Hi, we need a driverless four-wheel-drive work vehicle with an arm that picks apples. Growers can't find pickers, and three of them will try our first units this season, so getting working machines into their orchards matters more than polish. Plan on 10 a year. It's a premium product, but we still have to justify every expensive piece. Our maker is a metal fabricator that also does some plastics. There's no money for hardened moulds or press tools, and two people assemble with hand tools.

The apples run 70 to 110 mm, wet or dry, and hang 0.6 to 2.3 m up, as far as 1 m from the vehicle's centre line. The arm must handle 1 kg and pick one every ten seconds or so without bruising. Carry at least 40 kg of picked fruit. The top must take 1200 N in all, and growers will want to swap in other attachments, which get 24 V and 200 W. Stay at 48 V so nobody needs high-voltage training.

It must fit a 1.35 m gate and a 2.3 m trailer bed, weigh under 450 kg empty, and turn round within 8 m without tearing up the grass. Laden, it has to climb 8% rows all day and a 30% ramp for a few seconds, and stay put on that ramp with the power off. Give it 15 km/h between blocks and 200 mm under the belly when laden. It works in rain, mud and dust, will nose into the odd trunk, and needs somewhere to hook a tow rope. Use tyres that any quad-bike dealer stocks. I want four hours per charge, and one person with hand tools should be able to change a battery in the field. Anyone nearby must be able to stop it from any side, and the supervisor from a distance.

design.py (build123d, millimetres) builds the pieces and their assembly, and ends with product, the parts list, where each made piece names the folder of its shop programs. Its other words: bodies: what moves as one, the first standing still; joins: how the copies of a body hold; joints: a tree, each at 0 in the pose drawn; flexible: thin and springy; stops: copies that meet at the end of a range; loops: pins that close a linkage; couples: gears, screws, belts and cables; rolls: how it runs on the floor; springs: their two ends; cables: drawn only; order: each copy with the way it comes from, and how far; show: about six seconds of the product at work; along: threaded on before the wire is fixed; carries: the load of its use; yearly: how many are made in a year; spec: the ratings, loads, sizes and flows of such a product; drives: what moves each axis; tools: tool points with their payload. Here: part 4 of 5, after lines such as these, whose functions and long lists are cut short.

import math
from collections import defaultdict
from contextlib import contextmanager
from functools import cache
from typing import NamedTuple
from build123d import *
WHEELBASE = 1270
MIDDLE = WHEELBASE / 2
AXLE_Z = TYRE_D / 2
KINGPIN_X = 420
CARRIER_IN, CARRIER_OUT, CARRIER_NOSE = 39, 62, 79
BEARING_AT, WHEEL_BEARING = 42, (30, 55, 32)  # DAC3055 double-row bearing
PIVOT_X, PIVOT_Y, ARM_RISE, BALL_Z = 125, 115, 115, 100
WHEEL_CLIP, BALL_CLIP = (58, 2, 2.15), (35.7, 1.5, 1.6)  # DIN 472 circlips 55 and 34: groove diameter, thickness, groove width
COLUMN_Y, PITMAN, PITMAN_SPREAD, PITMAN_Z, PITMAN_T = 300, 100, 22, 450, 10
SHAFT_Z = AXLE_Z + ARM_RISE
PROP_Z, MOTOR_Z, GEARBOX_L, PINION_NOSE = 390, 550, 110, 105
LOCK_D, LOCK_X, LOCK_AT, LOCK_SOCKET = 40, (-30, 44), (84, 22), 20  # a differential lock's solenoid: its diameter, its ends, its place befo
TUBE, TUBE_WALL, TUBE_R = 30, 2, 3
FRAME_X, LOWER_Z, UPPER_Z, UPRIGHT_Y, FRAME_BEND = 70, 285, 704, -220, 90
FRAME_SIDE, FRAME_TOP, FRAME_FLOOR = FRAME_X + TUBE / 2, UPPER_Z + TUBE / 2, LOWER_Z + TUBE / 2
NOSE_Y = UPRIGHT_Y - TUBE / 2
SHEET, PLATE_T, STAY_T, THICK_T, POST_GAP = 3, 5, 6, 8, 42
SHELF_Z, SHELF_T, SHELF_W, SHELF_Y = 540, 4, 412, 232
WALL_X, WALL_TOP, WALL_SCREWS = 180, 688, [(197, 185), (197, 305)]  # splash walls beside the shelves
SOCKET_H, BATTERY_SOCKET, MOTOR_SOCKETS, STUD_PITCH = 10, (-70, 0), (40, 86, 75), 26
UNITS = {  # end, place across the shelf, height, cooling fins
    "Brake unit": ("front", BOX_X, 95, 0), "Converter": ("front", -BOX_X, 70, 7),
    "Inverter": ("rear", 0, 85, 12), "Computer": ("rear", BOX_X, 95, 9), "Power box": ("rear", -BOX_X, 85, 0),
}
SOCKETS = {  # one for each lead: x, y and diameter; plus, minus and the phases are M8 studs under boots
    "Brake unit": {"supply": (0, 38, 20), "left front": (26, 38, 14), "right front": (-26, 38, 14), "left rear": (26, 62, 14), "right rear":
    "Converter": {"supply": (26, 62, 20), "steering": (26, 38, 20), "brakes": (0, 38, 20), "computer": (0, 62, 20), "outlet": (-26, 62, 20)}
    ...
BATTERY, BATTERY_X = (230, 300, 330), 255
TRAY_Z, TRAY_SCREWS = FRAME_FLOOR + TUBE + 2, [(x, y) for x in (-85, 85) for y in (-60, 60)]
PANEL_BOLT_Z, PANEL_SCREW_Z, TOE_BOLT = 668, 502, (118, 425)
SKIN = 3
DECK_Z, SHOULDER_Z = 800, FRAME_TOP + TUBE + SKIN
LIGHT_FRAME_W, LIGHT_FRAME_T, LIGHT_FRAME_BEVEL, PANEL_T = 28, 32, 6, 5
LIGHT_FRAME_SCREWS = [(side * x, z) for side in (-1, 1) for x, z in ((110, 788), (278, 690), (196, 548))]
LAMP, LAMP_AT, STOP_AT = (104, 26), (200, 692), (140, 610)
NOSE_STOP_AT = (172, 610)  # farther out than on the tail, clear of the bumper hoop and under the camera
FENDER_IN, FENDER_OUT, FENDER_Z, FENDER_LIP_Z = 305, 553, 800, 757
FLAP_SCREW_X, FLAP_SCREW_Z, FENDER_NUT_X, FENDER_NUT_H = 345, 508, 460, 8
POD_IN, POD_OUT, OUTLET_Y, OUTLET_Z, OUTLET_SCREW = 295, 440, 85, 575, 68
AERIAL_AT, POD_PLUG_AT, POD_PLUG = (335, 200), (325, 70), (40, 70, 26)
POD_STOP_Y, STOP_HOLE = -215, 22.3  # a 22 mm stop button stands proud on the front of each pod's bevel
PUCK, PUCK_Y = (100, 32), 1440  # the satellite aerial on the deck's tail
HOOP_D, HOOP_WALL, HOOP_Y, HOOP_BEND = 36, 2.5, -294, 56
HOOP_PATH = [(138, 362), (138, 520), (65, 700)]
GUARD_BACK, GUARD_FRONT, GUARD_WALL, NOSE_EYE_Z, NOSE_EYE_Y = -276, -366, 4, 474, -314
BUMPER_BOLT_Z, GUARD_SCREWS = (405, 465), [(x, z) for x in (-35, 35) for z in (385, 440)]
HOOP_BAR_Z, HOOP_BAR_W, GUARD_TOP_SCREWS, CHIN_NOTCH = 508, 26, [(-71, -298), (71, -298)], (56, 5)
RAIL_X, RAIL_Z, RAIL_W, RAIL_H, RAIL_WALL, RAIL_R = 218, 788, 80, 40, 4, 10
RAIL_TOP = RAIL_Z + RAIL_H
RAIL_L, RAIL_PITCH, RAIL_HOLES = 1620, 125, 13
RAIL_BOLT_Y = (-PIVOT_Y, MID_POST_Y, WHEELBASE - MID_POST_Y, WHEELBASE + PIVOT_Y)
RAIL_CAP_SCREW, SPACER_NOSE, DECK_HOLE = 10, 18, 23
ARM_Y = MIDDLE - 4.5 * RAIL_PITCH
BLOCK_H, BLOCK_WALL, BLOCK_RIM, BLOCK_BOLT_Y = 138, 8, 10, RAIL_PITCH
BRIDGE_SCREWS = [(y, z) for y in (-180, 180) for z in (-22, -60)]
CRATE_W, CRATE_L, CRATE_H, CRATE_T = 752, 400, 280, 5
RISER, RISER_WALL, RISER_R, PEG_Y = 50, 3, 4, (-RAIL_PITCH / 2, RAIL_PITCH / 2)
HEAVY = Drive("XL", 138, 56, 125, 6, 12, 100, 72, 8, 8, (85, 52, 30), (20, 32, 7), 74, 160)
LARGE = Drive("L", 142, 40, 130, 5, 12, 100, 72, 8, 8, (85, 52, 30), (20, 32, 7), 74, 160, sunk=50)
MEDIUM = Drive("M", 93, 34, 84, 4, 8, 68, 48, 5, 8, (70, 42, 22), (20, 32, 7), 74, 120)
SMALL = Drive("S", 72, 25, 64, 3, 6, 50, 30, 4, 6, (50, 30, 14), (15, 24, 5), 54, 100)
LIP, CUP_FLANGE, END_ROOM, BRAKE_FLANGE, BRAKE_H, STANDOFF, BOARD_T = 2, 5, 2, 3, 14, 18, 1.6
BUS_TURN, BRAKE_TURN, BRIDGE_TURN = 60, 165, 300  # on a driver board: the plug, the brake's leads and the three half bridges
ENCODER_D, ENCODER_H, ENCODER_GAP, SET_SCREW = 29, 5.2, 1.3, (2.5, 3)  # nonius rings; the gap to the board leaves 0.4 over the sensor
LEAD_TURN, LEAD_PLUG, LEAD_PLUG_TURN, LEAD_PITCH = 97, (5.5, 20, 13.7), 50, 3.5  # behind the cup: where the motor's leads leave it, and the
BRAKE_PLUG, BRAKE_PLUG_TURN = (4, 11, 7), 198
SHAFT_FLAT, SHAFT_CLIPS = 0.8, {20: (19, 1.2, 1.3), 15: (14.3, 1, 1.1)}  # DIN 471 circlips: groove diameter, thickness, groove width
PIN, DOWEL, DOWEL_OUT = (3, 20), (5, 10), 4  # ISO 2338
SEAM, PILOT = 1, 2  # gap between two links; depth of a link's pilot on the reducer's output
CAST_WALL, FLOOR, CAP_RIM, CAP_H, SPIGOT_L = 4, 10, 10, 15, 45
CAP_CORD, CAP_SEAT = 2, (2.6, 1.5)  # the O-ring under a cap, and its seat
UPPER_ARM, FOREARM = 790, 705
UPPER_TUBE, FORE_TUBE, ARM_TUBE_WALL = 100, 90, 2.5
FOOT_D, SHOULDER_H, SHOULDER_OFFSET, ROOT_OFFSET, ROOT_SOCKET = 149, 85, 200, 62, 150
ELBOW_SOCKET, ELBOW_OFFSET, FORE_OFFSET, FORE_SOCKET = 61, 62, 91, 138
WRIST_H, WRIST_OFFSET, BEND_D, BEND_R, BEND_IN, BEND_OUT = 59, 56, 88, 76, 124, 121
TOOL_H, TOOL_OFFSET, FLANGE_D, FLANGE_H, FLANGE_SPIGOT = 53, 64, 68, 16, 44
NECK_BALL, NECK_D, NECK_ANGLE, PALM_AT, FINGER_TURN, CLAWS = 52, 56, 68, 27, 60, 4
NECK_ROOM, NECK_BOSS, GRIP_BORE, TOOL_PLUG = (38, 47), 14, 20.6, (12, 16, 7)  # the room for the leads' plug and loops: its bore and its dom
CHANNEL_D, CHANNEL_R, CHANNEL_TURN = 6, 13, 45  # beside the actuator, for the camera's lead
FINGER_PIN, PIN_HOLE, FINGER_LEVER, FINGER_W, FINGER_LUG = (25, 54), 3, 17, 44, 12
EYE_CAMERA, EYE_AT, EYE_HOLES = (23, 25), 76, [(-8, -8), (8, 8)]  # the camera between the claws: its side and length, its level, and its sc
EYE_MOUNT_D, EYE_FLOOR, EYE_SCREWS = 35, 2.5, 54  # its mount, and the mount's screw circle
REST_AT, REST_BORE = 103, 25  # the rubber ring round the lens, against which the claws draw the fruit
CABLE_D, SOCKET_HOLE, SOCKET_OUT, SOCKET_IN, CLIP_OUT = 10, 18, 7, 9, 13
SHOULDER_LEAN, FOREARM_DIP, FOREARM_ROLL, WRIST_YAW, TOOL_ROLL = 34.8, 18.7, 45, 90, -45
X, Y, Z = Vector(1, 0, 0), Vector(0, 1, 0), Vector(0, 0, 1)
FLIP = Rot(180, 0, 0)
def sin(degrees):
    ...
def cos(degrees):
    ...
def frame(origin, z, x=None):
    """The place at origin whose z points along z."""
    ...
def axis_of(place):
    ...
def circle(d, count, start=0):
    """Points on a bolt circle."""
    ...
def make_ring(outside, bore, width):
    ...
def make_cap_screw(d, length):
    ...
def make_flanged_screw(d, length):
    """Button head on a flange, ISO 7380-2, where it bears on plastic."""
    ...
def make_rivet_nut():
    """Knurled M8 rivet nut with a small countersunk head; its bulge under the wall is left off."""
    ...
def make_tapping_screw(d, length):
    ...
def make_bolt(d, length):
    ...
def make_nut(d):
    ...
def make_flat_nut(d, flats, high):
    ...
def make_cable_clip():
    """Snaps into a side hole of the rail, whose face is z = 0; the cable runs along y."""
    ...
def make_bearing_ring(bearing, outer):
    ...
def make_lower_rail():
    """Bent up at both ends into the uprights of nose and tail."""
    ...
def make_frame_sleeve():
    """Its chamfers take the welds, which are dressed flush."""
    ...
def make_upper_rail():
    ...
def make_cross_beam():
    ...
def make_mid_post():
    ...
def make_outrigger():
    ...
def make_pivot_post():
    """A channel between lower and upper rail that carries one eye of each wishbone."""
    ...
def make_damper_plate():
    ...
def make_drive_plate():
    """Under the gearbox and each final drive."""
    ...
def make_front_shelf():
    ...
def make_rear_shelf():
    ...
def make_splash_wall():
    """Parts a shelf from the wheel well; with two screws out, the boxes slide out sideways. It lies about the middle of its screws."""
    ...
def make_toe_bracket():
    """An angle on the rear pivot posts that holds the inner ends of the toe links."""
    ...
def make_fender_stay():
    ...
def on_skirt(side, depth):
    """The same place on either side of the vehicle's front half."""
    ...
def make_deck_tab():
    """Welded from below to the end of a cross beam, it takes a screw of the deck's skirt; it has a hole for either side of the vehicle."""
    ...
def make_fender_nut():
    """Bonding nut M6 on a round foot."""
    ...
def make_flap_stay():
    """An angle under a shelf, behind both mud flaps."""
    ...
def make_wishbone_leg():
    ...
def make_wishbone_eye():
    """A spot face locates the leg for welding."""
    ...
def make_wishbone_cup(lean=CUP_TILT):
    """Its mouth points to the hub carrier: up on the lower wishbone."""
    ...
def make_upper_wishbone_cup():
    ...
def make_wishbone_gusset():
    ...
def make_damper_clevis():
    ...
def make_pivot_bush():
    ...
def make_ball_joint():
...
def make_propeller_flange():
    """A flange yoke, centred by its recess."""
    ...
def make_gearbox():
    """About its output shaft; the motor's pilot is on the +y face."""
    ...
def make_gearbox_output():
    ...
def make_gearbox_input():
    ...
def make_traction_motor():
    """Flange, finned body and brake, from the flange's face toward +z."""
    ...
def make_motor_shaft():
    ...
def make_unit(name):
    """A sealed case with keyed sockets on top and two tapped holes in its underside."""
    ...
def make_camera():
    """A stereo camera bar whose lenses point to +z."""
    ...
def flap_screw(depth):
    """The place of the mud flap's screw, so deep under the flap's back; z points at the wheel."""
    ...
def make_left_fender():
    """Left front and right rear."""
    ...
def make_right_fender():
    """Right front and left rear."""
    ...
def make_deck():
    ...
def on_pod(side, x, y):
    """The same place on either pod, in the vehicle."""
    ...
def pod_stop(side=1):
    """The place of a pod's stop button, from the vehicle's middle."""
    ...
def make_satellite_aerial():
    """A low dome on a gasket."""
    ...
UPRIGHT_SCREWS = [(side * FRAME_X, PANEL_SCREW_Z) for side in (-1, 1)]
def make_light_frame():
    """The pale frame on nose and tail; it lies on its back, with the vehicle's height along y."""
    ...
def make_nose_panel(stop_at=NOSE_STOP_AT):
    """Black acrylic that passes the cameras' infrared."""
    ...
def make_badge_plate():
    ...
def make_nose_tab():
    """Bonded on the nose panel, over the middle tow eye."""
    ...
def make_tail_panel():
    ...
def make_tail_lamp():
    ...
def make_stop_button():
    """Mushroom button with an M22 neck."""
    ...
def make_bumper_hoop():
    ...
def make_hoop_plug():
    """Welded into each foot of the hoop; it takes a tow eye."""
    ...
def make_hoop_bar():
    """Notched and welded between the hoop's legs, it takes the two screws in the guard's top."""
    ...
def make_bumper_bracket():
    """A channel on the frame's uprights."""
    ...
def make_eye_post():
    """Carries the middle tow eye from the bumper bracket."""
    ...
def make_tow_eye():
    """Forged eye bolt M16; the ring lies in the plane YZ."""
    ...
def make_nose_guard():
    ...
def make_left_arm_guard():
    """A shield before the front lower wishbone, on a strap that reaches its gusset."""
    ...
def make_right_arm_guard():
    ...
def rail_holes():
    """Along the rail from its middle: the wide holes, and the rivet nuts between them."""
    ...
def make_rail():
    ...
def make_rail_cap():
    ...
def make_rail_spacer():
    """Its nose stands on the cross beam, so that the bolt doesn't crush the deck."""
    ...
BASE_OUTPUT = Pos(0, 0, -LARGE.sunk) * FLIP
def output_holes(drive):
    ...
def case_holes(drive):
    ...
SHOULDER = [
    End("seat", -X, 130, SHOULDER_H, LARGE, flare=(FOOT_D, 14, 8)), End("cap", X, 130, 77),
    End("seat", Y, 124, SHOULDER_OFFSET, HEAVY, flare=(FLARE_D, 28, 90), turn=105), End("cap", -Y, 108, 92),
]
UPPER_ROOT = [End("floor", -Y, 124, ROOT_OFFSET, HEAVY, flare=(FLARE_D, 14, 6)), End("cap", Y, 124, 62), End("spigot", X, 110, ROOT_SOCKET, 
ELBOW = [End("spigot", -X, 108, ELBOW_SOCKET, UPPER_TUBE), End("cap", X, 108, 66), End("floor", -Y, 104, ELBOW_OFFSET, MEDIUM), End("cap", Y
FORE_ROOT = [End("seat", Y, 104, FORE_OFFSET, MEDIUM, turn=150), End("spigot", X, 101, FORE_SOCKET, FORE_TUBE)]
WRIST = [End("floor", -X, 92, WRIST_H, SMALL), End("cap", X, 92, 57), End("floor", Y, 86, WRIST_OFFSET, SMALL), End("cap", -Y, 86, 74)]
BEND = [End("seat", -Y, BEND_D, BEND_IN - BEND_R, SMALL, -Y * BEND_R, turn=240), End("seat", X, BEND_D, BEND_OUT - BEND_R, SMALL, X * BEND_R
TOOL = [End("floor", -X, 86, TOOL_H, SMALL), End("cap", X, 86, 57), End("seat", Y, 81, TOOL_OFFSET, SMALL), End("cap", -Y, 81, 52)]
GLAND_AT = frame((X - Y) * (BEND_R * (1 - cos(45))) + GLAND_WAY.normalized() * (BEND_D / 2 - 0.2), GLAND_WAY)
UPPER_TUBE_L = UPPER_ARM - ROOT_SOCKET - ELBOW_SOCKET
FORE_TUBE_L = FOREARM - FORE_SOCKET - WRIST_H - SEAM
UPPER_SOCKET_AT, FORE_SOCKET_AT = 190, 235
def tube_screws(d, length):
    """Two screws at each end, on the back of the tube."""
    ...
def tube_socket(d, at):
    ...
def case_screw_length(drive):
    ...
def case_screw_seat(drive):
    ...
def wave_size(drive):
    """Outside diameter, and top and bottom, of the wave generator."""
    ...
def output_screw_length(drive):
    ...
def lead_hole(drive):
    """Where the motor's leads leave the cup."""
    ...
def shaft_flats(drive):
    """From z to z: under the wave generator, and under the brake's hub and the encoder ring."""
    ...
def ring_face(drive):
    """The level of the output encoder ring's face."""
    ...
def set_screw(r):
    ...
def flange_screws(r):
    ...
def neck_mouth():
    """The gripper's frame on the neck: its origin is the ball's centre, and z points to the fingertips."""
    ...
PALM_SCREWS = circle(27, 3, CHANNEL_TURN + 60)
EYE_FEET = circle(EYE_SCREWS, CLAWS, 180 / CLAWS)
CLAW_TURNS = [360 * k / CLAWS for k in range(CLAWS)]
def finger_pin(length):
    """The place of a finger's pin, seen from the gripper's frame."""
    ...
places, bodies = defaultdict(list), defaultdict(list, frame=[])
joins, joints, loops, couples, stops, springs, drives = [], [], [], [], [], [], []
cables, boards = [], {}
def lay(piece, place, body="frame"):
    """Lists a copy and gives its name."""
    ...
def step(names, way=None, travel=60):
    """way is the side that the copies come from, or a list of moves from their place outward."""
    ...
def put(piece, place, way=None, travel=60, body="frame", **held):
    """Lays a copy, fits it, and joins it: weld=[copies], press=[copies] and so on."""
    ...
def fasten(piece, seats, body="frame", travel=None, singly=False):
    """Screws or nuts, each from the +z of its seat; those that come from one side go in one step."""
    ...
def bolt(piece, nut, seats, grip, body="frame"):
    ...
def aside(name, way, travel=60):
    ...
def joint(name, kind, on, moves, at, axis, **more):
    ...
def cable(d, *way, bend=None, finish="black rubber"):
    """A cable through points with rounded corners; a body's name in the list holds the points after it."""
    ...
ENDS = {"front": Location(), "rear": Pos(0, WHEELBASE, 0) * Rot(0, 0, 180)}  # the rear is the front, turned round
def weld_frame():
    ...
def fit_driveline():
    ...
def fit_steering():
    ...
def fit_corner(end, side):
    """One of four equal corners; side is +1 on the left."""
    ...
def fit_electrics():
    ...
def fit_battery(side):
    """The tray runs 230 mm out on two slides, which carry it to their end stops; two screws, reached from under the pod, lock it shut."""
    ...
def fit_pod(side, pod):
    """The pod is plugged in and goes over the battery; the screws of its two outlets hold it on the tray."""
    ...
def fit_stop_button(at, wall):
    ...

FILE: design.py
def fit_bodywork():
    for end, turn in ENDS.items():
        for side, piece in ((1, "Left fender"), (-1, "Right fender")):
            nuts = [turn * Pos(side * FENDER_NUT_X, y, FENDER_Z - SKIN - FENDER_NUT_H) for y in (-PIVOT_Y, PIVOT_Y)]
            with aside(f"{end} {piece.lower()}", [Z * 100 - Plane(turn).y_dir * 48]):
                fender = put(piece, turn, Z)
                for nut in nuts:
                    put("Fender nut", nut, -Z, 10, glue=[fender])
            fasten("Screw M6x12", [nut * Pos(0, 0, -STAY_T) * FLIP for nut in nuts], travel=70)
            fasten("Flanged screw M6x12", [turn * Pos((side - 1) * FLAP_SCREW_X, 0, 0) * flap_screw(SKIN)])
    with aside("deck", Z):
        put("Deck", Pos(0, MIDDLE, 0), Z)
        put("Satellite aerial", Pos(0, PUCK_Y, DECK_Z), Z, 16)
        fasten("Lock nut M12", [Pos(0, PUCK_Y, DECK_Z - SKIN) * FLIP], travel=12)
    fasten("Flanged screw M6x12", [turn * on_skirt(side, 0) for turn in ENDS.values() for side in (-1, 1)])
    for end, turn in ENDS.items():
        back = turn * Plane.XZ.offset(-NOSE_Y).location
        ahead = axis_of(back)
        with aside(f"{end} mask", ahead):
            put("Light frame", back * Pos(0, 0, PANEL_T), Z)
            panel = put("Nose panel" if end == "front" else "Tail panel", back, -ahead, 10)
            for piece in ("Badge plate", "Nose tab") if end == "front" else ():
                put(piece, back * Pos(0, 0, PANEL_T), ahead, 40, glue=[panel])
            fasten("Tapping screw 4.2x19", [back * Pos(x, z, 0) * FLIP for x, z in LIGHT_FRAME_SCREWS])
            for side in (-1, 1) if end == "rear" else ():
                lamp = back * Pos(side * LAMP_AT[0], LAMP_AT[1], PANEL_T)
                put("Tail lamp", lamp, ahead, 10)
                fasten("Screw M4x12", [lamp * Pos(x, 0, -PANEL_T) * FLIP for x in (-40, 40)])
            across, high = NOSE_STOP_AT if end == "front" else STOP_AT
            for side in (-1, 1):
                fit_stop_button(back * Pos(side * across, high, PANEL_T), PANEL_T)
        put("Camera", back * Pos(0, PANEL_BOLT_Z, -TUBE), [-ahead * 30, X * 520])
        fasten("Flanged screw M6x45", [back * Pos(x, PANEL_BOLT_Z, PANEL_T) for x in (-FRAME_X, FRAME_X)])
        fasten("Tapping screw 4.2x19", [back * Pos(x, z, -TUBE_WALL) * FLIP for x, z in UPRIGHT_SCREWS], travel=TUBE + 20, singly=True)


def fit_bumper():
    web = NOSE_Y - THICK_T
    seats = [frame((side * FRAME_X, web, z), -Y) for side in (-1, 1) for z in BUMPER_BOLT_Z]
    with aside("bumper", -Y, 80):
        hoop = put("Bumper hoop", Pos(0, HOOP_Y, 0), Z)
        feet = [Pos(side * HOOP_PATH[0][0], HOOP_Y, HOOP_PATH[0][1]) for side in (-1, 1)]
        put("Hoop bar", Pos(0, HOOP_Y, HOOP_BAR_Z), -Z, 170, weld=[hoop])
        for at in feet:
            put("Hoop plug", at, -Z, 30, weld=[hoop])
        bracket = put("Bumper bracket", Pos(0, NOSE_Y, 0), Y, 20, weld=[hoop])
        put("Eye post", frame((0, web, NOSE_EYE_Z), -Y), -Y, 20, weld=[bracket])
        fasten("Tow eye", [at * Pos(0, 0, -6) * FLIP for at in feet] + [frame((0, NOSE_EYE_Y, NOSE_EYE_Z), -Y)], travel=30)
    bolt("Bolt M8x50", "Nut M8", seats, TUBE + THICK_T)
    put("Nose guard", Location(), -Y, 170)
    fasten("Tapping screw 4.2x19", [frame((x, NOSE_Y, z), Y) for x, z in GUARD_SCREWS])
    fasten("Flanged screw M6x12", [Pos(x, y, HOOP_BAR_Z + GUARD_WALL) for x, y in GUARD_TOP_SCREWS], travel=30)


CLIP_AT = frame((-RAIL_X - RAIL_W / 2, MIDDLE + rail_holes()[0][0], RAIL_Z + RAIL_H / 2), -X, Y)


def fit_rails():
    for side in (-1, 1):
        for y in RAIL_BOLT_Y:
            put("Rail spacer", Pos(side * RAIL_X, y, SHOULDER_Z), Z, 10)
        at = Pos(side * RAIL_X, MIDDLE, RAIL_Z + RAIL_H / 2)
        with aside(f"{'left' if side > 0 else 'right'} rail", Z):
            rail = put("Rail", at, Z)
            nuts = [lay("Rivet nut", at * Pos(0, y, RAIL_H / 2)) for y in rail_holes()[1]]
            step(nuts, Z, 20)
            joins.extend([nut, rail, "crimp"] for nut in nuts)
            for way in (-Y, Y):
                put("Rail cap", at * frame(way * (RAIL_L / 2), way, Z.cross(way)), way, 25)
            fasten("Tapping screw 4.2x19", [at * frame(way * (RAIL_L / 2 - RAIL_CAP_SCREW) - Z * (RAIL_H / 2), -Z) for way in (-Y, Y)])
            if side < 0:
                put("Cable clip", CLIP_AT, -X, 12, snap=[rail])
        bolt("Screw M8x90", "Nut M8", [Pos(side * RAIL_X, y, RAIL_Z + RAIL_WALL) for y in RAIL_BOLT_Y], RAIL_Z + RAIL_WALL - FRAME_TOP)


def fit_crate():
    """The crate stands on two risers and lifts off when it is full."""
    risers = [put("Crate riser", Pos(side * RAIL_X, MIDDLE, RAIL_TOP + RISER / 2), Z) for side in (-1, 1)]
    floor = Pos(0, MIDDLE, RAIL_TOP + RISER)
    pegs = [floor * Pos(side * RAIL_X, y, 0) for side in (-1, 1) for y in PEG_Y]
    fasten("Screw M8x16", [peg * Pos(0, 0, RISER_WALL - RISER) for peg in pegs], travel=RISER + 20)
    with aside("crate", Z):
        tub = put("Crate tub", floor, Z)
        for way in (-Y, Y):
            put("Crate wall", floor * frame(way * (CRATE_L / 2 - CRATE_T), way, Z.cross(way)), way, 10, weld=[tub])
        for peg in pegs:
            put("Crate peg", peg, -Z, 10, weld=[tub])
    joins.extend([tub, riser, "rests"] for riser in risers)


def wire_cartridge(drive, rear, board, plugs, case):
    """Each of the motor's three leads runs through the grommet to its plug, and on round a standoff to the board; the brake's pair has a plug of its own."""
    wire, pitch = drive.leads[0], drive.phase_holes[0]
    lane, over, (plug, brake_plug) = drive.board_circle / 2, BRAKE_H + wire / 2 + 0.3, plugs
    polar = lambda r, turn, z: rear * Rot(0, 0, turn) * Pos(r, 0, z)
    hole = polar(drive.stator[0] / 2 - 6.5, LEAD_TURN, 0)
    for k, (x, y) in enumerate(circle(1.2 * wire, 3, -90)):
        z = LEAD_PLUG[2] / 2 + (k - 1) * LEAD_PITCH
        pole, high = lambda way, out=0: plug * Pos(0, way * (LEAD_PLUG[1] / 2 + out), z), BRAKE_FLANGE + z
        outward = [polar(lane - 1, LEAD_TURN - 10, high)] * (drive is MEDIUM)
        cable(wire, case, hole * Pos(x, y, drive.floor_at - drive.brake_at - END_ROOM), hole * Pos(x, y, high), *outward, pole(1, 3), pole(1))
        pad = board * Pos(*drive.plugs[1]) * Rot(0, 0, BRIDGE_TURN) * Pos(0, (k - 1) * pitch)
        round_post = [polar(lane + 3.2 + wire / 2, turn, high) for turn in (8, -12)]
        inward = [polar(lane + 1.5, BRIDGE_TURN + 26 + 4 * k, high), pad * Pos(6, 4, (high + over) / 2 - BRAKE_FLANGE - STANDOFF + 1.5)]
        cable(wire, case, pole(-1), *round_post, *inward, pad * Pos(0, 0, over - BRAKE_FLANGE - STANDOFF + 0.6), pad)
    pole = lambda way, out=0: brake_plug * Pos(0, way * (BRAKE_PLUG[1] / 2 + out), BRAKE_PLUG[2] / 2)
    high = BRAKE_FLANGE + BRAKE_PLUG[2] / 2
    cable(2, case, polar(lane - 4, BRAKE_PLUG_TURN + 27, high), pole(1, 4), pole(1))
    cable(2, case, pole(-1), polar(lane - 1, BRAKE_TURN, high), board * Pos(*drive.plugs[2], -5), board * Pos(*drive.plugs[2]))


def fit_cartridge(drive, name, seam, output, case, link):
    """Builds a cartridge aside and screws it into its seat. case carries the motor, link the output. Gives its motor and its gear."""
    size, fast, front = f" {drive.name}", f"{name} rotor", axis_of(seam)
    d, outside, width = drive.bearing
    number = {15: "6802", 20: "6804"}[d]
    rear = seam * Pos(0, 0, -drive.brake_at) * FLIP
    board = rear * Pos(0, 0, BRAKE_FLANGE + STANDOFF)
    small = " S" if drive is SMALL else " L"

    def bearing(z, travel):
        rings = [lay(f"Bearing {number} {race}", seam * Pos(0, 0, z), body) for race, body in (("outer", case), ("inner", fast))]
        step(rings, -front, travel)
        return rings

    def encoder(piece, face, seat_r, body):
        put(piece + small, face, -front, 10, body)
        fasten("Set screw M2.5x3", [face * set_screw(seat_r + SET_SCREW[1])], body, 8)

    with aside(f"{name} cartridge", front, drive.board_at + 15):
        cup = put("Motor cup" + size, seam, front, body=case)
        put("Lead grommet" + small, seam * Pos(*lead_hole(drive), -drive.floor_at), front, 50, case, glue=[cup])
        stator = put("Stator" + size, seam, front, 40, case, glue=[cup])
        put(f"Wave spring {number}", seam * Pos(0, 0, LIP - drive.brake_at), front, 60, case)
        with aside(f"{name} bearing plate", front, 80):
            plate = put("Bearing plate" + size, seam, front, body=case)
            put("Dowel 3x20", seam * Pos(*drive.pin, 3 - drive.gear - PIN[1]), front, 25, case, press=[plate])
            fixed = bearing(-drive.cup_at, 20)
            put(f"Retaining ring {outside}", seam * Pos(0, 0, -drive.cup_at) * FLIP, -front, 6, case, snap=[plate])
            with aside(f"{name} rotor", -front, 35):  # a sleeve through the plate's lip backs the inner ring while the shaft is pressed in
                shaft = put("Rotor shaft" + size, seam, front, body=fast)
                put("Tube bush" + small, seam * Pos(0, 0, shaft_flats(drive)[1][0]), -front, 12, fast, press=[shaft])
                rotor = put("Rotor" + size, seam, front, 70, fast, glue=[shaft])
                floating = bearing(-drive.floor_at - width, 40)
            joins.extend([[fixed[0], plate, "press"], [fixed[1], shaft, "press"], [floating[1], shaft, "press"]])
            wave = put("Wave generator" + size, seam, front, 20, fast)
            put(f"Circlip {d}", seam * Pos(0, 0, wave_size(drive)[1]), front, 6, fast, snap=[shaft])
        with aside(f"{name} reducer", front, 25):  # an anvil in the empty cup backs the output flange while the dowel is pressed in
            flexspline = lay("Reducer output" + size, output, link)
            step([lay("Reducer case" + size, seam, case), flexspline], front, 25)
            put("Dowel 5x10", output * Pos(*drive.dowel, PILOT + DOWEL_OUT - DOWEL[1]), front, 10, link, press=[flexspline])
        brake = lay("Brake" + size, rear, case)
        step([brake, lay("Brake disc" + size, rear, fast)], -front, 25)
        posts = [rear * Pos(x, y, BRAKE_FLANGE) for x, y in circle(drive.board_circle, 3)]
        fasten("Standoff", posts, case, 8)
        plugs = [rear * Rot(0, 0, turn) * Pos(drive.board_circle / 2 - 3.8 + box[0] / 2, 0, BRAKE_FLANGE) for box, turn in ((LEAD_PLUG, LEAD_PLUG_TURN), (BRAKE_PLUG, BRAKE_PLUG_TURN))]
        for piece, plug in zip(("Lead plug", "Brake plug"), plugs):
            put(piece, plug, -front, 20, case, glue=[brake])
        encoder("Motor encoder ring", board * Pos(0, 0, -ENCODER_GAP), drive.shaft_d / 2 - SHAFT_FLAT, fast)
        put("Wire tube" + size, output, front, drive.board_at + 15, link, glue=[flexspline])
        put("Driver board" + small, board, -front, 15, case)
        fasten("Screw M3x6", [post * Pos(0, 0, STANDOFF + BOARD_T) for post in posts], case)
        encoder("Output encoder ring", seam * Pos(0, 0, ring_face(drive)), drive.tube_seat / 2, link)
    fasten(f"Screw M{drive.case_screw}x{case_screw_length(drive)}", [seam * Pos(x, y, -case_screw_seat(drive)) for x, y in case_holes(drive)], case, drive.cup_at + 20)
    joint(fast, "hinge", case, fast, (seam * Pos(0, 0, -drive.floor_at)).position, front)
    boards[name] = drive, board * Pos(0, 0, BOARD_T), case, link
    wire_cartridge(drive, rear, board, plugs, case)
    return [stator, rotor], [wave, flexspline]


def fit_seal(drive, output, link, body):
    put(f"Seam seal {drive.name}", output * Pos(0, 0, -drive.sunk), -axis_of(output), 8, body, press=[link])


def fit_link(piece, at, body, way, *floors):
    """A link with the seal in each of its floors, put on an output."""
    with aside(piece.lower(), way, 10):
        link = put(piece, at, Z, body=body)
        for drive, output in floors:
            fit_seal(drive, output, link, body)
    return link


def bolt_to_output(drive, output, body):
    fasten(f"Screw M{drive.out_screw}x{output_screw_length(drive)}", [output * Pos(x, y, FLOOR) for x, y in output_holes(drive)], body, 160)


def close(end, at, body, cable=False):
    """An O-ring, a cap and its screws."""
    face = at * end.face
    out = axis_of(face)
    put(f"O-ring {end.d - 2 * CAP_RIM}x{CAP_CORD}", face * Pos(0, 0, -CAP_SEAT[1] / 2), out, 10, body)
    cap = put(f"{'Cable cap' if cable else 'Cap'} {end.d}", face, out, 15, body)
    fasten("Screw M3x10", [at * seat * Pos(0, 0, 5) for seat in end.screws()], body, singly=True)
    if cable:
        put("Panel socket", face * Pos(0, 0, CAP_H), out, 10, body, snap=[cap])


def fit_tube(piece, at, d, length, socket, root, body):
    tube = put(piece, at, Plane(at).x_dir, 60, body, glue=[root])
    fasten("Button screw M5x8", [at * seat for seat in tube_screws(d, length)[:2]], body)
    put("Panel socket", at * tube_socket(d, socket), Plane(at).y_dir, 10, body, snap=[tube])
    return tube


def axis(name, on, moves, drive, seam, output, limits, ratings, motor_moves=False):
    """An arm joint with its cartridge, which turns the rotor against the output. ratings: rated and peak torque, and speed."""
    motor, gear = fit_cartridge(drive, name, seam, output, *((moves, on) if motor_moves else (on, moves)))
    joint(name, "hinge", on, moves, seam.position, axis_of(seam), range=limits)
    couples.append({"follows": f"{name} rotor", "drive": name, "ratio": drive.ratio * (1 if motor_moves else -1), "between": gear, "unit": True})
    drives.append({"joint": name, "by": motor, **dict(zip(("rated", "peak", "speed"), ratings)), "brake": True})


def link_frame(origin, x, y):
    return frame(origin, x.cross(y), x)


UP_ARM = Z * cos(SHOULDER_LEAN) - X * sin(SHOULDER_LEAN)
OUT_ARM = -X * cos(FOREARM_DIP) - Z * sin(FOREARM_DIP)
PITCH_AXIS = Y.rotate(Axis((0, 0, 0), OUT_ARM), -FOREARM_ROLL)
TOOL_AXIS = PITCH_AXIS.rotate(Axis((0, 0, 0), OUT_ARM), -WRIST_YAW)
BRIDGE_AT = Pos(0, ARM_Y, RAIL_TOP + BLOCK_H)
SHOULDER_AT = link_frame(BRIDGE_AT.position + Z * (SEAM + SHOULDER_H), Z, Y)
ROOT_AT = link_frame(SHOULDER_AT.position + Y * (SHOULDER_OFFSET + SEAM + ROOT_OFFSET), UP_ARM, Y)
ELBOW_AT = ROOT_AT * Pos(UPPER_ARM, 0, 0)
FORE_AT = link_frame(ELBOW_AT.position - Y * (ELBOW_OFFSET + SEAM + FORE_OFFSET), OUT_ARM, Y)
WRIST_AT = link_frame(FORE_AT.position + OUT_ARM * FOREARM, OUT_ARM, PITCH_AXIS)
BEND_AT = WRIST_AT * Pos(0, WRIST_OFFSET + SEAM + BEND_IN, 0)
TOOL_AT = link_frame(BEND_AT.position + OUT_ARM * (BEND_OUT + SEAM + TOOL_H), OUT_ARM, TOOL_AXIS)
FLANGE_AT = frame(TOOL_AT.position + TOOL_AXIS * (TOOL_OFFSET + SEAM), TOOL_AXIS, OUT_ARM) * Rot(0, 0, TOOL_ROLL)
BREAKER_AT = FORE_AT * frame((FORE_SOCKET + FORE_TUBE_L + SEAM - SMALL.seat - 12, 35, 0), -X, Y)
GRIP_AT = FLANGE_AT * neck_mouth() * Rot(0, 0, FINGER_TURN)

def fit_arm():
    """The cartridges of elbow and wrist are plugged in before they go into their housings; the leads' loops follow them in."""
    seat = lambda at, end: at * end.seam
    output = lambda at, end: at * end.output
    heavy, large, medium, small = (200, 370, 90), (151, 261, 90), (75, 117, 120), (24, 37, 180)
    with aside("bridge", Z, 40):
        flange = BRIDGE_AT * BASE_OUTPUT
        fit_seal(LARGE, flange, put("Bridge", BRIDGE_AT, Z), "frame")
        blocks = [frame((side * (RAIL_X - RAIL_W / 2), ARM_Y, RAIL_TOP), X * side, Y * side) for side in (-1, 1)]
        for block in blocks:
            put("Clamp block", block, axis_of(block), 10)
            fasten("Screw M8x20", [block * Pos(y, BLOCK_H + z, BLOCK_WALL) for y, z in BRIDGE_SCREWS])
        with aside("shoulder", Z, LARGE.sunk + 10):
            put("Shoulder housing", SHOULDER_AT, Z, body="shoulder")
            axis("base", "frame", "shoulder", LARGE, seat(SHOULDER_AT, SHOULDER[0]), flange, [-175, 175], large, motor_moves=True)
        bolt_to_output(LARGE, flange, "frame")
    fasten("Screw M8x25", [block * frame((y, BLOCK_RIM, RAIL_W / 2), Y) for block in blocks for y in (-BLOCK_BOLT_Y, BLOCK_BOLT_Y)])

    seam, flange = seat(SHOULDER_AT, SHOULDER[2]), output(ROOT_AT, UPPER_ROOT[0])
    axis("shoulder", "shoulder", "upper arm", HEAVY, seam, flange, [SHOULDER_LEAN - 100, SHOULDER_LEAN + 100], heavy)
    root = fit_link("Upper arm root", ROOT_AT, "upper arm", Y, (HEAVY, flange))
    bolt_to_output(HEAVY, flange, "upper arm")
    at = ROOT_AT * Pos(ROOT_SOCKET, 0, 0)
    tube = fit_tube("Upper arm tube", at, UPPER_TUBE, UPPER_TUBE_L, UPPER_SOCKET_AT, root, "upper arm")
    elbow = put("Elbow housing", ELBOW_AT, UP_ARM, 60, "upper arm", glue=[tube])
    fasten("Button screw M5x8", [at * place for place in tube_screws(UPPER_TUBE, UPPER_TUBE_L)[2:]], "upper arm")

    seam, flange = seat(FORE_AT, FORE_ROOT[0]), output(ELBOW_AT, ELBOW[2])
    fit_seal(MEDIUM, flange, elbow, "upper arm")
    bent = 90 - SHOULDER_LEAN + FOREARM_DIP
    with aside("forearm root", -Y, 10):
        root = put("Forearm root", FORE_AT, Z, body="forearm")
        axis("elbow", "upper arm", "forearm", MEDIUM, seam, flange, [bent - 150, bent + 150], medium, motor_moves=True)
    bolt_to_output(MEDIUM, flange, "upper arm")
    at = FORE_AT * Pos(FORE_SOCKET, 0, 0)
    tube = fit_tube("Forearm tube", at, FORE_TUBE, FORE_TUBE_L, FORE_SOCKET_AT, root, "forearm")
    mouth = at * frame((FORE_TUBE_L, 0, 0), X, -Z)
    with aside("forearm sleeve", OUT_ARM, 90):
        sleeve = put("Forearm sleeve", mouth, Z, body="forearm")
        put("Wrist breaker", BREAKER_AT, -OUT_ARM, 10, "forearm", glue=[sleeve])
    joins.append([sleeve, tube, "glue"])
    fasten("Button screw M5x8", [at * place for place in tube_screws(FORE_TUBE, FORE_TUBE_L)[2:]], "forearm")

    seam, flange = mouth * Pos(0, 0, SEAM), output(WRIST_AT, WRIST[0])
    axis("forearm roll", "forearm", "wrist", SMALL, seam, flange, [-175, 175], small)
    fit_link("Wrist housing", WRIST_AT, "wrist", OUT_ARM, (SMALL, flange), (SMALL, output(WRIST_AT, WRIST[2])))
    bolt_to_output(SMALL, flange, "wrist")

    flange, outer = output(WRIST_AT, WRIST[2]), output(TOOL_AT, TOOL[0])
    with aside("wrist bend", PITCH_AXIS, 10):
        put("Wrist bend", BEND_AT, Z, body="bend")
        fasten("Gland", [BEND_AT * GLAND_AT], "bend")
        seam = seat(BEND_AT, BEND[0])
        axis("wrist pitch", "wrist", "bend", SMALL, seam, flange, [-175, 175], small, motor_moves=True)
        seam = seat(BEND_AT, BEND[1])
        axis("wrist yaw", "bend", "hand", SMALL, seam, outer, [-175, 175], small)
    bolt_to_output(SMALL, flange, "wrist")
    fit_link("Tool housing", TOOL_AT, "hand", OUT_ARM, (SMALL, outer))
    bolt_to_output(SMALL, outer, "hand")

    seam = seat(TOOL_AT, TOOL[2])
    axis("tool roll", "hand", "gripper", SMALL, seam, FLANGE_AT, [-360, 360], small)
    fit_link("Tool flange", FLANGE_AT, "gripper", TOOL_AXIS, (SMALL, FLANGE_AT))
    bolt_to_output(SMALL, FLANGE_AT, "gripper")
    for ends, at, body, cables in ((SHOULDER, SHOULDER_AT, "shoulder", (1, 3)), (UPPER_ROOT, ROOT_AT, "upper arm", ()), (ELBOW, ELBOW_AT, "upper arm", (1,)), (WRIST, WRIST_AT, "wrist", (1,)), (TOOL, TOOL_AT, "hand", ())):
        for k, end in enumerate(ends):
            if end.kind == "cap":
                close(end, at, body, k in cables)


TOOL_PLUG_AT = FLANGE_AT * Pos(2, 0, FLANGE_H + 13.8)


def fit_gripper():
    """The gripper is built on the bench and plugged in beside the tool flange; its leads' loops then fold into the neck."""
    ahead, (r, high) = axis_of(GRIP_AT), FINGER_PIN
    slip_ring = put("Slip ring", FLANGE_AT, TOOL_AXIS, 30, "gripper", glue=["Tool flange-1"])
    put("Tool plug", TOOL_PLUG_AT, TOOL_AXIS, 10, "gripper", glue=[slip_ring])
    with aside("gripper", TOOL_AXIS, 30):
        put("Neck", FLANGE_AT, Z, body="gripper")
        palm = put("Palm", GRIP_AT, ahead, 10, "gripper")
        motor = [lay("Grip actuator", GRIP_AT, "gripper"), lay("Grip rod", GRIP_AT, "spool")]
        step(motor, ahead, 80)
        fasten("Tapping screw 2.9x13", [GRIP_AT * Pos(x, y, PALM_AT + 5) for x, y in PALM_SCREWS], "gripper")
        put("Grip spool", GRIP_AT, ahead, 15, "spool")
        joint("grip", "slide", "gripper", "spool", (GRIP_AT * Pos(0, 0, 30)).position, -ahead, range=[-1, 5.5])
        drives.append({"joint": "grip", "by": motor, "rated": 350, "peak": 400, "speed": 5})
        for k, turn in enumerate(CLAW_TURNS, 1):
            at, body = GRIP_AT * Rot(0, 0, turn), f"finger {k}"
            plane = Plane(at)
            with aside(body, plane.x_dir, 30):
                finger = put("Finger", at, Z, body=body)
                put("Finger pad", at, -plane.x_dir, 10, body, glue=[finger])
            put("Finger pin", at * finger_pin(30), plane.y_dir, 50, "gripper", press=[palm])
            joint(body, "hinge", "gripper", body, (at * Pos(r, 0, high)).position, plane.y_dir)
            loops.append({"between": ["spool", body], "type": "slot", "at": (at * Pos(r - FINGER_LEVER, 0, high)).position, "axis": plane.y_dir, "along": plane.x_dir})
        with aside("palm camera", ahead, 130):  # its lead goes down the channel beside the actuator
            mount = put("Camera mount", GRIP_AT, Z, body="gripper")
            put("Palm camera", GRIP_AT, ahead, 30, "gripper")
            fasten("Screw M3x6", [GRIP_AT * Pos(x, y, EYE_AT - EYE_FLOOR) * FLIP for x, y in EYE_HOLES], "gripper")
            put("Fruit rest", GRIP_AT * Pos(0, 0, REST_AT), ahead, 10, "gripper", glue=[mount])
        fasten("Tapping screw 2.9x13", [GRIP_AT * Pos(x, y, high + 7.5) for x, y in EYE_FEET], "gripper")
    fasten("Button screw M3x10", [FLANGE_AT * seat for seat in flange_screws(NECK_D / 2 - 1.5)], "gripper")


# ---------------------------------------------------------------- wiring

ORANGE = "#d9641e plastic"


def socket(unit, name, z=None):
    """The mouth of a unit's socket, or the point at height z above it."""
    end, across, high, _ = UNITS[unit]
    x, y, _ = SOCKETS[unit][name]
    at = (ENDS[end] * Pos(across + x, SHELF_Y + y, SHELF_Z + high + SOCKET_H)).position
    return Vector(at.X, at.Y, z or at.Z)


def leave(unit, name, z):
    return [socket(unit, name), socket(unit, name, z)]


def reach(unit, name, z):
    return leave(unit, name, z)[::-1]


def hanging(x, first, last, top):
    """A loop between frame and battery, which pays out when the tray is drawn."""
    return [(x, first, top), (x, first, 440), (x, last, 440), (x, last, top)]


UNDER, BESIDE, OVER = UPPER_Z - 25, UPPER_Z + 4, FRAME_TOP + 12  # the harness's levels at the upper rails


def wire_traction():
    pack, top = BATTERY_X + BATTERY_SOCKET[0], TRAY_Z + SHEET + BATTERY[2] + SOCKET_H
    for side, name, lane in ((1, "left", [(122, 860, BESIDE)]), (-1, "right", [(-122, 770, OVER), (105, 800, OVER), (105, 860, BESIDE - 6)])):
        down, *loop, up = hanging(side * 122, MIDDLE - 40, MIDDLE + 50, OVER)
        over = [(side * pack, MIDDLE, top), (side * pack, MIDDLE, OVER), down]
        cable(13, "frame", *over, *loop, (*up[:2], lane[0][2]), *lane, *reach("Power box", f"{name} battery", lane[-1][2]), finish=ORANGE)
    for pole in ("plus", "minus"):
        cable(9, "frame", *leave("Power box", pole, UNDER + 4), *reach("Inverter", pole, UNDER + 4), finish=ORANGE)
    across, rise, along = MOTOR_SOCKETS
    terminal = lambda x, y: Vector(x, MIDDLE + GEARBOX_L / 2 + along + y, MOTOR_Z + rise)
    for phase in "UVW":
        stud = terminal(socket("Inverter", phase).X, 10)
        cable(9, "frame", *leave("Inverter", phase, UNDER), (stud.X, stud.Y, UNDER), stud, finish=ORANGE)
    signal = terminal(-across, -10)
    cable(6, "frame", *leave("Inverter", "motor", BESIDE), (signal.X, signal.Y, BESIDE), signal)
    cable(4, "frame", *leave("Inverter", "power box", BESIDE + 30), *reach("Power box", "inverter", BESIDE + 30))
    clutch = Vector(0, MIDDLE - GEARBOX_L / 2, MOTOR_Z)
    cable(4, "frame", *leave("Power box", "front axle", UNDER - 8), (136, 900, UNDER - 8), (98, 850, UNDER - 8), (98, 540, UNDER - 8), (0, 540, MOTOR_Z + 50), clutch - Y * 40, clutch)
    for end, lane in (("front", [(LOCK_SOCKET, 440, BESIDE), (12, 480, BESIDE), (12, 1030, BESIDE), (20, 1060, OVER - 6)]), ("rear", [(-LOCK_SOCKET, 1128, BESIDE), (20, 1112, OVER - 6)])):
        lock = lambda z: ENDS[end] * Pos(LOCK_SOCKET, LOCK_AT[0], z)
        cable(5, "frame", lock(SHAFT_Z + LOCK_AT[1] + LOCK_D / 2 + SOCKET_H), lock(BESIDE), *lane, *reach("Power box", f"{end} lock", OVER - 6))


def wire_controls():
    cable(8, "frame", *leave("Power box", "converter", OVER + 10), (30, 925, OVER + 10), (30, 900, BESIDE - 6), (30, 470, UNDER), (-99, 430, UNDER), *reach("Converter", "supply", UNDER), finish=ORANGE)
    cable(7, "frame", *leave("Converter", "steering", UNDER - 15), (0, COLUMN_Y, UNDER - 15), (0, COLUMN_Y, SHELF_Z + 82))
    cable(6, "frame", *leave("Converter", "brakes", UNDER + 4), (-99, 245, UNDER + 4), (99, 245, UNDER + 4), *reach("Brake unit", "supply", UNDER + 4))
    cable(6, "frame", *leave("Converter", "computer", BESIDE), (-99, 420, BESIDE), (-99, 900, BESIDE), *reach("Computer", "supply", BESIDE))
    cable(4, "frame", *leave("Computer", "inverter", UNDER - 10), *reach("Inverter", "computer", UNDER - 10))
    for end, lane in (("front", [(-48, 130, BESIDE), (-48, 1025, BESIDE + 6), (-48, 1025, OVER + 10)]), ("rear", [(0, 1120, OVER + 10)])):
        back = lambda y: ENDS[end] * Pos(0, y, PANEL_BOLT_Z)
        cable(5, "frame", back(NOSE_Y + TUBE + 34), back(0 if end == "front" else 140), *lane, *reach("Computer", f"{end} camera", OVER + 10))
    tail, gap = WHEELBASE - NOSE_Y + PANEL_T, WHEELBASE + PIVOT_Y + 40
    for side, name in ((1, "left"), (-1, "right")):
        x = lambda size: side * size
        lamp = [(x(LAMP_AT[0]), tail, LAMP_AT[1]), (x(LAMP_AT[0]), gap, LAMP_AT[1]), (x(110), gap, UNDER), (x(14), gap, UNDER), (x(14), 1119 + x(4), UNDER + 3)]
        cable(4, "frame", *lamp, (socket("Computer", f"{name} lamp").X, 1105 + x(5), UNDER + 3), *reach("Computer", f"{name} lamp", UNDER + 3))
        button = [(x(STOP_AT[0]), tail - 48, STOP_AT[1]), (x(STOP_AT[0]), gap, STOP_AT[1]), (x(26), gap - 8, 628), (x(26), 1118 - x(8), UNDER - 10 + x(3))]
        cable(5, "frame", *button, *reach("Power box", f"{name} rear stop", UNDER - 10 + x(3)))
        button = [(x(NOSE_STOP_AT[0]), y, NOSE_STOP_AT[1]) for y in (NOSE_Y - PANEL_T + 48, -160)]
        over = [(x(140), -160, OVER + 22)] + [(112, -160, OVER + 22)] * (side < 0)  # on top of the cross beams
        cable(5, "frame", *button, *over, *reach("Power box", f"{name} nose stop", OVER + 22))
    cable(6, "frame", (0, PUCK_Y, DECK_Z - 14), (0, PUCK_Y, DECK_Z - 36), (-100, 1130, DECK_Z - 36), (-140, 1060, OVER + 10), *reach("Computer", "satellite aerial", OVER + 10))


def wire_pod(side, name):
    """Camera, inlet or outlet, aerial and stop button meet in the pod's plug."""
    plug = on_pod(side, *POD_PLUG_AT) * Pos(0, 0, -SKIN - POD_PLUG[2] / 2)
    ends = [plug * Pos(0, way * POD_PLUG[1] / 2) for way in (-1, 1)]
    for y, d, way in ((-OUTLET_Y, 5, [ends[0] * Pos(side * 8, -40), ends[0] * Pos(side * 8, 0)]), (OUTLET_Y, 8, [plug * Pos(side * 52, 0, -8), plug * Pos(side * POD_PLUG[0] / 2, 0)])):
        cable(d, "frame", (side * POD_OUT, MIDDLE + y, OUTLET_Z), (side * 402, MIDDLE + y, OUTLET_Z), (side * 402, MIDDLE + y, 690), *way)
    foot, button = on_pod(side, *AERIAL_AT) * Pos(0, 0, -13), Pos(0, MIDDLE, 0) * pod_stop(side)
    cable(3, "frame", foot, foot * Pos(0, 0, -20), ends[1] * Pos(0, 30), ends[1])
    cable(5, "frame", button * Pos(0, 0, -48), button * Pos(0, 0, -68), (side * 325, MIDDLE + POD_STOP_Y + 25, 690), ends[0] * Pos(side * -8, -90), ends[0] * Pos(side * -8, 0))
    mouth, (*loop, fork) = (plug * Pos(0, 0, -POD_PLUG[2] / 2)).position, hanging(side * 118, MIDDLE + 100, MIDDLE + 180, UNDER + 4)
    fork = Vector(fork) - Z * 44
    cable(12, "frame", mouth, (mouth.X, mouth.Y, UNDER + 4), *loop, fork)
    lane = [(side * 112, 905, UNDER + 4)] + [(-112, 935, UNDER + 4)] * (side > 0)
    cable(5, "frame", fork, fork + Z * 44, *lane, *reach("Computer", f"{name} camera", UNDER + 4))
    for d, lead, high in ((3, f"{name} aerial", OVER + 1), (5, f"{name} front stop", OVER + 9)):
        rise = [(side * 140, fork.Y + 20, BESIDE), (side * 142, 925, BESIDE), (side * 142, 965, high)]
        across = [(-120, 1095, high), (60, 1095, high)] if side < 0 else [(178, 1030, high)]
        cable(d, "frame", fork, fork + Z * 40, *rise, *across, *reach("Power box", lead, high))
    if side > 0:
        cable(8, "frame", fork, fork + Z * 52, (166, 930, UNDER + 12), *reach("Power box", "charger", UNDER + 12), finish=ORANGE)
    else:
        cable(6, "frame", fork, fork + Z * 55, (-136, 760, UNDER + 15), (-136, 420, UNDER + 15), *reach("Converter", "outlet", UNDER + 15))


def pipe_brakes(side, name):
    """Each hose crosses to the upper wishbone near the kingpin, inside the tyre's sweep."""
    for end, turn in ENDS.items():
        at = lambda x, y, z: (side * x, (turn * Pos(0, y, 0)).position.Y, z)
        corner = f"{name} {end}"
        hose = [f"{corner} carrier", at(KINGPIN_X + CARRIER_OUT, -110, AXLE_Z), at(440, -110, AXLE_Z), at(432, -95, 376), f"{corner} upper arm", at(365, -40, 394), at(290, -70, 424), at(200, -135, 470)]
        pipe = ["frame", at(150, -160, 560), at(40, -156, 650), at(44, 100, UNDER - 6), (side * 44, 330, UNDER - 6)]
        cable(6, *hose, *pipe, *reach("Brake unit", corner, UNDER - 6), bend=30)


def wire_base():
    cap = SHOULDER_AT * SHOULDER[3].face
    clip, lying, lane = (CLIP_AT * Pos(0, 0, CLIP_OUT)).position, DECK_Z + CABLE_D / 2 + 1, WALL_TOP + 12
    harness = [*leave("Power box", "arm", OVER + 22), (-130, 1016, OVER + 22), (-168, 960, OVER), (-166, 890, lane), (-166, 380, lane), (-230, 270, lane), (-290, 170, UNDER), (-296, -152, UNDER)]
    over_rail = [(-296, -152, 748), clip - Z * 30, clip + Z * 38, (clip.X - 2, -172, RAIL_TOP + 16), (-150, -172, RAIL_TOP + 20)]
    slack = [(-140, -60, 838), (-120, 250, lying), (-20, 250, lying), (0, -10, 870), (8, -100, 905)]  # under the bridge, for the base's whole turn
    cable(CABLE_D, "frame", *harness, *over_rail, *slack, "shoulder", cap * Pos(0, 0, 70), cap * Pos(0, 0, CAP_H + SOCKET_OUT), bend=55)
    cable(3, "frame", *leave("Computer", "palm camera", OVER + 22), (-60, 1005, OVER + 22), (-40, 1016, OVER + 22))  # the coax is a tail of the arm's cable, and leaves its sheath in a moulded branch


def over_plug(name, high):
    drive, top, *_ = boards[name]
    return top * Pos(*drive.plugs[0], high)


def over_tube(name, high):
    return boards[name][1] * Pos(0, 0, high)


def to_plug(name):
    """Straight down into the plug of a joint's board."""
    return [over_plug(name, 26), over_plug(name, 7)]


def through_joint(name, beyond=24):
    """Through a joint's wire tube to its output side."""
    drive, _, _, link = boards[name]
    return [over_tube(name, 24), link, over_tube(name, -drive.board_at - beyond)]


def coil(place, r, turns, pitch, start=0):
    """A service loop about a place's z, long enough to plug a cartridge in while it is out."""
    return [place * Pos(r * cos(start + 60 * k), r * sin(start + 60 * k), pitch * k / 6) for k in range(round(6 * turns) + 1)]


def wire_arm():
    """One trunk runs up the arm; a branch is spliced on for each joint's plug."""
    inside = lambda cap, deep=0: cap * Pos(0, 0, CAP_H - SOCKET_IN - deep)
    outside = lambda cap, high=0: cap * Pos(0, 0, CAP_H + SOCKET_OUT + high)
    front, column = (SHOULDER_AT * SHOULDER[k].face for k in (3, 1))
    elbow, wrist, gland = ELBOW_AT * ELBOW[1].face, WRIST_AT * WRIST[1].face, BEND_AT * GLAND_AT
    upper = ROOT_AT * tube_socket(UPPER_TUBE, ROOT_SOCKET + UPPER_SOCKET_AT) * Pos(0, 0, -CAP_H)
    fore = FORE_AT * tube_socket(FORE_TUBE, FORE_SOCKET + FORE_SOCKET_AT) * Pos(0, 0, -CAP_H)
    slack = lambda at, far: [outside(at, 5) * Pos(30, 32), outside(at, 5) * Pos(far, 5), outside(at, 65) * Pos(far, 0), outside(at, 65), outside(at)]  # behind a tube
    cable(7, "shoulder", inside(front), inside(front, 26), SHOULDER_AT * Pos(48, -46, -10), inside(column, 27), inside(column))
    cable(5, "shoulder", inside(column, 6), over_plug("base", 32), over_plug("base", 7))
    cable(5, "shoulder", inside(column, 6), SHOULDER_AT * Pos(52, 32, 30), *to_plug("shoulder"))
    cable(CABLE_D, "shoulder", outside(column), outside(column, 100), "upper arm", outside(upper, -45) * Pos(-45, 72), *slack(upper, 150), bend=90)
    cable(7, "upper arm", inside(upper), inside(upper, 41), inside(elbow))
    cable(CABLE_D, "upper arm", outside(elbow), outside(elbow, 42), "forearm", outside(fore, 10) * Pos(-40, 48), *slack(fore, 150), bend=32)
    along_tube = lambda x, way: FORE_AT * frame((x, 0, 0), X * way, Y)
    cable(5, "forearm", inside(fore), inside(fore, 36), *coil(along_tube(330, -1), 32, 1.5, 60, 150), FORE_AT * Pos(75, -36), *to_plug("elbow"), bend=28)
    cable(5, "forearm", inside(fore), inside(fore, 36), *coil(along_tube(410, 1), 32, 1, 40, 290), BREAKER_AT * Pos(0, 6, 70), BREAKER_AT * Pos(0, 6, 30), bend=28)
    cable(5, "forearm", BREAKER_AT * Pos(0, -6, 30), BREAKER_AT * Pos(0, -6, 70), *coil(along_tube(490, -1), 30, 1.5, 12, 50), over_tube("forearm roll", 72), *through_joint("forearm roll"), inside(wrist), bend=20)
    cable(3, "forearm", over_tube("forearm roll", 45), *to_plug("forearm roll"))
    cable(CABLE_D, "wrist", outside(wrist), outside(wrist, 43), "bend", WRIST_AT * Pos(116, 170, 100), WRIST_AT * Pos(60, 262, 120), gland * Pos(0, 0, 85), gland * Pos(0, 0, 25), bend=40)  # led behind the hand's sweep
    middle = BEND_AT * frame((X - Y) * (BEND_R * (1 - cos(45))), X + Y, Z)
    cable(5, "bend", gland * Pos(0, 0, 25), gland * Pos(0, 0, -14), *coil(middle * Pos(0, 0, -4), 29, 1.5, 5, 0), *through_joint("wrist yaw", 21), TOOL_AT * Pos(-25, -26, -19), TOOL_AT * Pos(-14, -52, -17), over_plug("tool roll", 36), over_plug("tool roll", 7), bend=16)
    cable(3, "bend", coil(middle * Pos(0, 0, -4), 29, 1.5, 5, 0)[5], *to_plug("wrist pitch"))
    cable(3, "bend", over_tube("wrist yaw", 20), *to_plug("wrist yaw"))
    cable(4, "hand", *to_plug("tool roll")[::-1], over_tube("tool roll", 26), FLANGE_AT * Pos(0, 0, 5))
    in_neck = lambda *points: [FLANGE_AT * Pos(*point) for point in points]
    plug = lambda way: [TOOL_PLUG_AT * Pos(0, way * (TOOL_PLUG[1] / 2 + out), TOOL_PLUG[2] / 2) for out in (0, 7)]
    channel = lambda r, z: GRIP_AT * Rot(0, 0, CHANNEL_TURN) * Pos(r, 0, z)
    cable(2.5, "gripper", *plug(1), *in_neck((5, 16, 50), (-3, 16, 63), (-16, 10, 56), (-18, 7, 46)), GRIP_AT * Pos(0, 0, -21.5), GRIP_AT * Pos(0, 0, -14))
    cable(2, "gripper", *plug(-1), *in_neck((-10, -13, 42), (-9, -16, 57), (-3, -9, 71)), channel(17, -6), channel(CHANNEL_R, 10), channel(CHANNEL_R, EYE_AT - 10), channel(0, EYE_AT - 10), channel(0, EYE_AT))


weld_frame()
fit_driveline()
fit_steering()
wheels = [fit_corner(end, side) for end in ENDS for side in (1, -1)]
fit_electrics()
fit_battery(1)
fit_battery(-1)
fit_bodywork()
fit_bumper()
fit_rails()
fit_arm()
fit_gripper()
fit_crate()
fit_pod(1, "Left pod")
fit_pod(-1, "Right pod")
wire_traction()
wire_controls()
for hand in ((1, "left"), (-1, "right")):
    wire_pod(*hand)
    pipe_brakes(*hand)
wire_base()
wire_arm()


def copies(name, piece):
    return [place * piece for place in places[name]]


if __name__ == "__main__":
    assembly = Compound(children=[
        *copies("Lower rail", make_lower_rail()),  # Lower rail
        *copies("Outrigger", make_outrigger()),  # Outrigger
        *copies("Drive plate", make_drive_plate()),  # Drive plate
        *copies("Mid post", make_mid_post()),  # Mid post
        *copies("Upper rail", make_upper_rail()),  # Upper rail
        *copies("Pivot post", make_pivot_post()),  # Pivot post
        *copies("Front shelf", make_front_shelf()),  # Front shelf
        *copies("Flap stay", make_flap_stay()),  # Flap stay
        *copies("Weld nut M6", make_flat_nut(6, 11, 5)),  # Weld nut M6
        *copies("Damper plate", make_damper_plate()),  # Damper plate
        *copies("Cross beam", make_cross_beam()),  # Cross beam
        *copies("Frame sleeve", make_frame_sleeve()),  # Frame sleeve
        *copies("Fender stay", make_fender_stay()),  # Fender stay
        *copies("Deck tab", make_deck_tab()),  # Deck tab
        *copies("Rear shelf", make_rear_shelf()),  # Rear shelf
        *copies("Pinion", make_pinion()),  # Pinion
        *copies("Differential", make_differential()),  # Differential
        *copies("Final drive", make_final_drive()),  # Final drive
        *copies("Bolt M10x25", make_bolt(10, 25)),  # Bolt M10x25
        *copies("Propeller tube", make_propeller_tube()),  # Propeller tube
        *copies("Propeller flange", make_propeller_flange()),  # Propeller flange
        *copies("Joint cross", make_joint_cross()),  # Joint cross
        *copies("Slip yoke", make_slip_yoke()),  # Slip yoke
        *copies("Gearbox input", make_gearbox_input()),  # Gearbox input
        *copies("Gearbox output", make_gearbox_output()),  # Gearbox output
        *copies("Gearbox", make_gearbox()),  # Gearbox
        *copies("Traction motor", make_traction_motor()),  # Traction motor
        *copies("Motor shaft", make_motor_shaft()),  # Motor shaft
        *copies("Screw M8x25", make_cap_screw(8, 25)),  # Screw M8x25
        *copies("Screw M6x16", make_cap_screw(6, 16)),  # Screw M6x16
        *copies("Steering unit", make_steering_unit()),  # Steering unit
        *copies("Steering shaft", make_steering_shaft()),  # Steering shaft
        *copies("Screw M8x20", make_cap_screw(8, 20)),  # Screw M8x20
        *copies("Pitman arm", make_pitman_arm()),  # Pitman arm
        *copies("Nut M12", make_nut(12)),  # Nut M12
        *copies("Toe bracket", make_toe_bracket()),  # Toe bracket
        *copies("Bolt M8x20", make_bolt(8, 20)),  # Bolt M8x20
        *copies("Nut M8", make_nut(8)),  # Nut M8
        *copies("Hub carrier", make_hub_carrier()),  # Hub carrier
        *copies("Wheel bearing outer", make_bearing_ring(WHEEL_BEARING, outer=True)),  # Wheel bearing outer
        *copies("Wheel bearing inner", make_bearing_ring(WHEEL_BEARING, outer=False)),  # Wheel bearing inner
        *copies("Circlip 55", make_circlip(*WHEEL_CLIP)),  # Circlip 55
        *copies("Hub", make_hub()),  # Hub
        *copies("Brake rotor", make_brake_rotor()),  # Brake rotor
        *copies("Wheel stud", make_wheel_stud()),  # Wheel stud
        *copies("Bolt M8x12", make_bolt(8, 12)),  # Bolt M8x12
        *copies("Caliper", make_caliper()),  # Caliper
        *copies("Screw M8x35", make_cap_screw(8, 35)),  # Screw M8x35
        *copies("Screw M8x40", make_cap_screw(8, 40)),  # Screw M8x40
        *copies("Left boot guard", make_left_boot_guard()),  # Left boot guard
        *copies("Right boot guard", make_right_boot_guard()),  # Right boot guard
        *copies("Wishbone cup", make_wishbone_cup()),  # Wishbone cup
        *copies("Upper wishbone cup", make_upper_wishbone_cup()),  # Upper wishbone cup
        *copies("Wishbone leg", make_wishbone_leg()),  # Wishbone leg
        *copies("Wishbone eye", make_wishbone_eye()),  # Wishbone eye
        *copies("Wishbone gusset", make_wishbone_gusset()),  # Wishbone gusset
        *copies("Pivot bush", make_pivot_bush()),  # Pivot bush
        *copies("Ball joint", make_ball_joint()),  # Ball joint
        *copies("Ball stud", make_ball_stud()),  # Ball stud
        *copies("Circlip 34", make_circlip(*BALL_CLIP)),  # Circlip 34
        *copies("Nut M10", make_nut(10)),  # Nut M10

        *copies("Damper clevis", make_damper_clevis()),  # Damper clevis
        *copies("Inner joint", make_inner_joint()),  # Inner joint
        *copies("Outer joint", make_outer_joint()),  # Outer joint
        *copies("Half-shaft", make_half_shaft()),  # Half-shaft
        *copies("Half-shaft sleeve", make_half_shaft_sleeve()),  # Half-shaft sleeve
        *copies("Joint cage", make_joint_cage()),  # Joint cage
        *copies("Joint boot", make_joint_boot()),  # Joint boot
        *copies("Washer M16", make_ring(30, 17, 3)),  # Washer M16
        *copies("Nut M16", make_nut(16)),  # Nut M16
        *copies("Bolt M10x65", make_bolt(10, 65)),  # Bolt M10x65
        *copies("Damper body", make_damper_body()),  # Damper body
        *copies("Damper rod", make_damper_rod()),  # Damper rod
        *copies("Coil spring", make_coil_spring()),  # Coil spring
        *copies("Spring seat", make_spring_seat()),  # Spring seat
        *copies("Bolt M10x45", make_bolt(10, 45)),  # Bolt M10x45
        *copies("Bolt M10x50", make_bolt(10, 50)),  # Bolt M10x50
        *copies("Tie rod", make_tie_rod()),  # Tie rod
        *copies("Lock nut M12", make_flat_nut(12, 18, 6)),  # Lock nut M12
        *copies("Rod end", make_rod_end()),  # Rod end
        *copies("Rod stud", make_rod_stud()),  # Rod stud
        *copies("Left-hand lock nut M12", make_flat_nut(12, 18, 6)),  # Left-hand lock nut M12
        *copies("Outer rod end", make_outer_rod_end()),  # Outer rod end
        *copies("Outer rod stud", make_rod_stud()),  # Outer rod stud
        *copies("Left arm guard", make_left_arm_guard()),  # Left arm guard
        *copies("Flanged screw M6x12", make_flanged_screw(6, 12)),  # Flanged screw M6x12
        *copies("Tyre", make_tyre()),  # Tyre
        *copies("Rim", make_rim()),  # Rim
        *copies("Wheel nut M10", make_wheel_nut()),  # Wheel nut M10
        *copies("Right arm guard", make_right_arm_guard()),  # Right arm guard
        *copies("Brake unit", make_unit("Brake unit")),  # Brake unit
        *copies("Screw M6x12", make_cap_screw(6, 12)),  # Screw M6x12
        *copies("Converter", make_unit("Converter")),  # Converter
        *copies("Inverter", make_unit("Inverter")),  # Inverter
        *copies("Computer", make_unit("Computer")),  # Computer
        *copies("Power box", make_unit("Power box")),  # Power box
        *copies("Splash wall", make_splash_wall()),  # Splash wall
        *copies("Left fender", make_left_fender()),  # Left fender
        *copies("Fender nut", make_fender_nut()),  # Fender nut
        *copies("Right fender", make_right_fender()),  # Right fender
        *copies("Deck", make_deck()),  # Deck
        *copies("Satellite aerial", make_satellite_aerial()),  # Satellite aerial
        *copies("Light frame", make_light_frame()),  # Light frame
        *copies("Nose panel", make_nose_panel()),  # Nose panel
        *copies("Badge plate", make_badge_plate()),  # Badge plate
        *copies("Nose tab", make_nose_tab()),  # Nose tab
        *copies("Tapping screw 4.2x19", make_tapping_screw(4.2, 19)),  # Tapping screw 4.2x19
        *copies("Camera", make_camera()),  # Camera
        *copies("Flanged screw M6x45", make_flanged_screw(6, 45)),  # Flanged screw M6x45
        *copies("Tail panel", make_tail_panel()),  # Tail panel
        *copies("Tail lamp", make_tail_lamp()),  # Tail lamp
        *copies("Screw M4x12", make_cap_screw(4, 12)),  # Screw M4x12
        *copies("Stop button", make_stop_button()),  # Stop button
        *copies("Stop button nut", make_ring(30, 22, 6)),  # Stop button nut
        *copies("Bumper hoop", make_bumper_hoop()),  # Bumper hoop
        *copies("Hoop plug", make_hoop_plug()),  # Hoop plug
        *copies("Hoop bar", make_hoop_bar()),  # Hoop bar
        *copies("Bumper bracket", make_bumper_bracket()),  # Bumper bracket
        *copies("Eye post", make_eye_post()),  # Eye post
        *copies("Tow eye", make_tow_eye()),  # Tow eye
        *copies("Bolt M8x50", make_bolt(8, 50)),  # Bolt M8x50
        *copies("Nose guard", make_nose_guard()),  # Nose guard
        *copies("Rail spacer", make_rail_spacer()),  # Rail spacer
        *copies("Rail", make_rail()),  # Rail
        *copies("Rivet nut", make_rivet_nut()),  # Rivet nut
        *copies("Rail cap", make_rail_cap()),  # Rail cap
        *copies("Cable clip", make_cable_clip()),  # Cable clip
        *copies("Screw M8x90", make_cap_screw(8, 90)),  # Screw M8x90
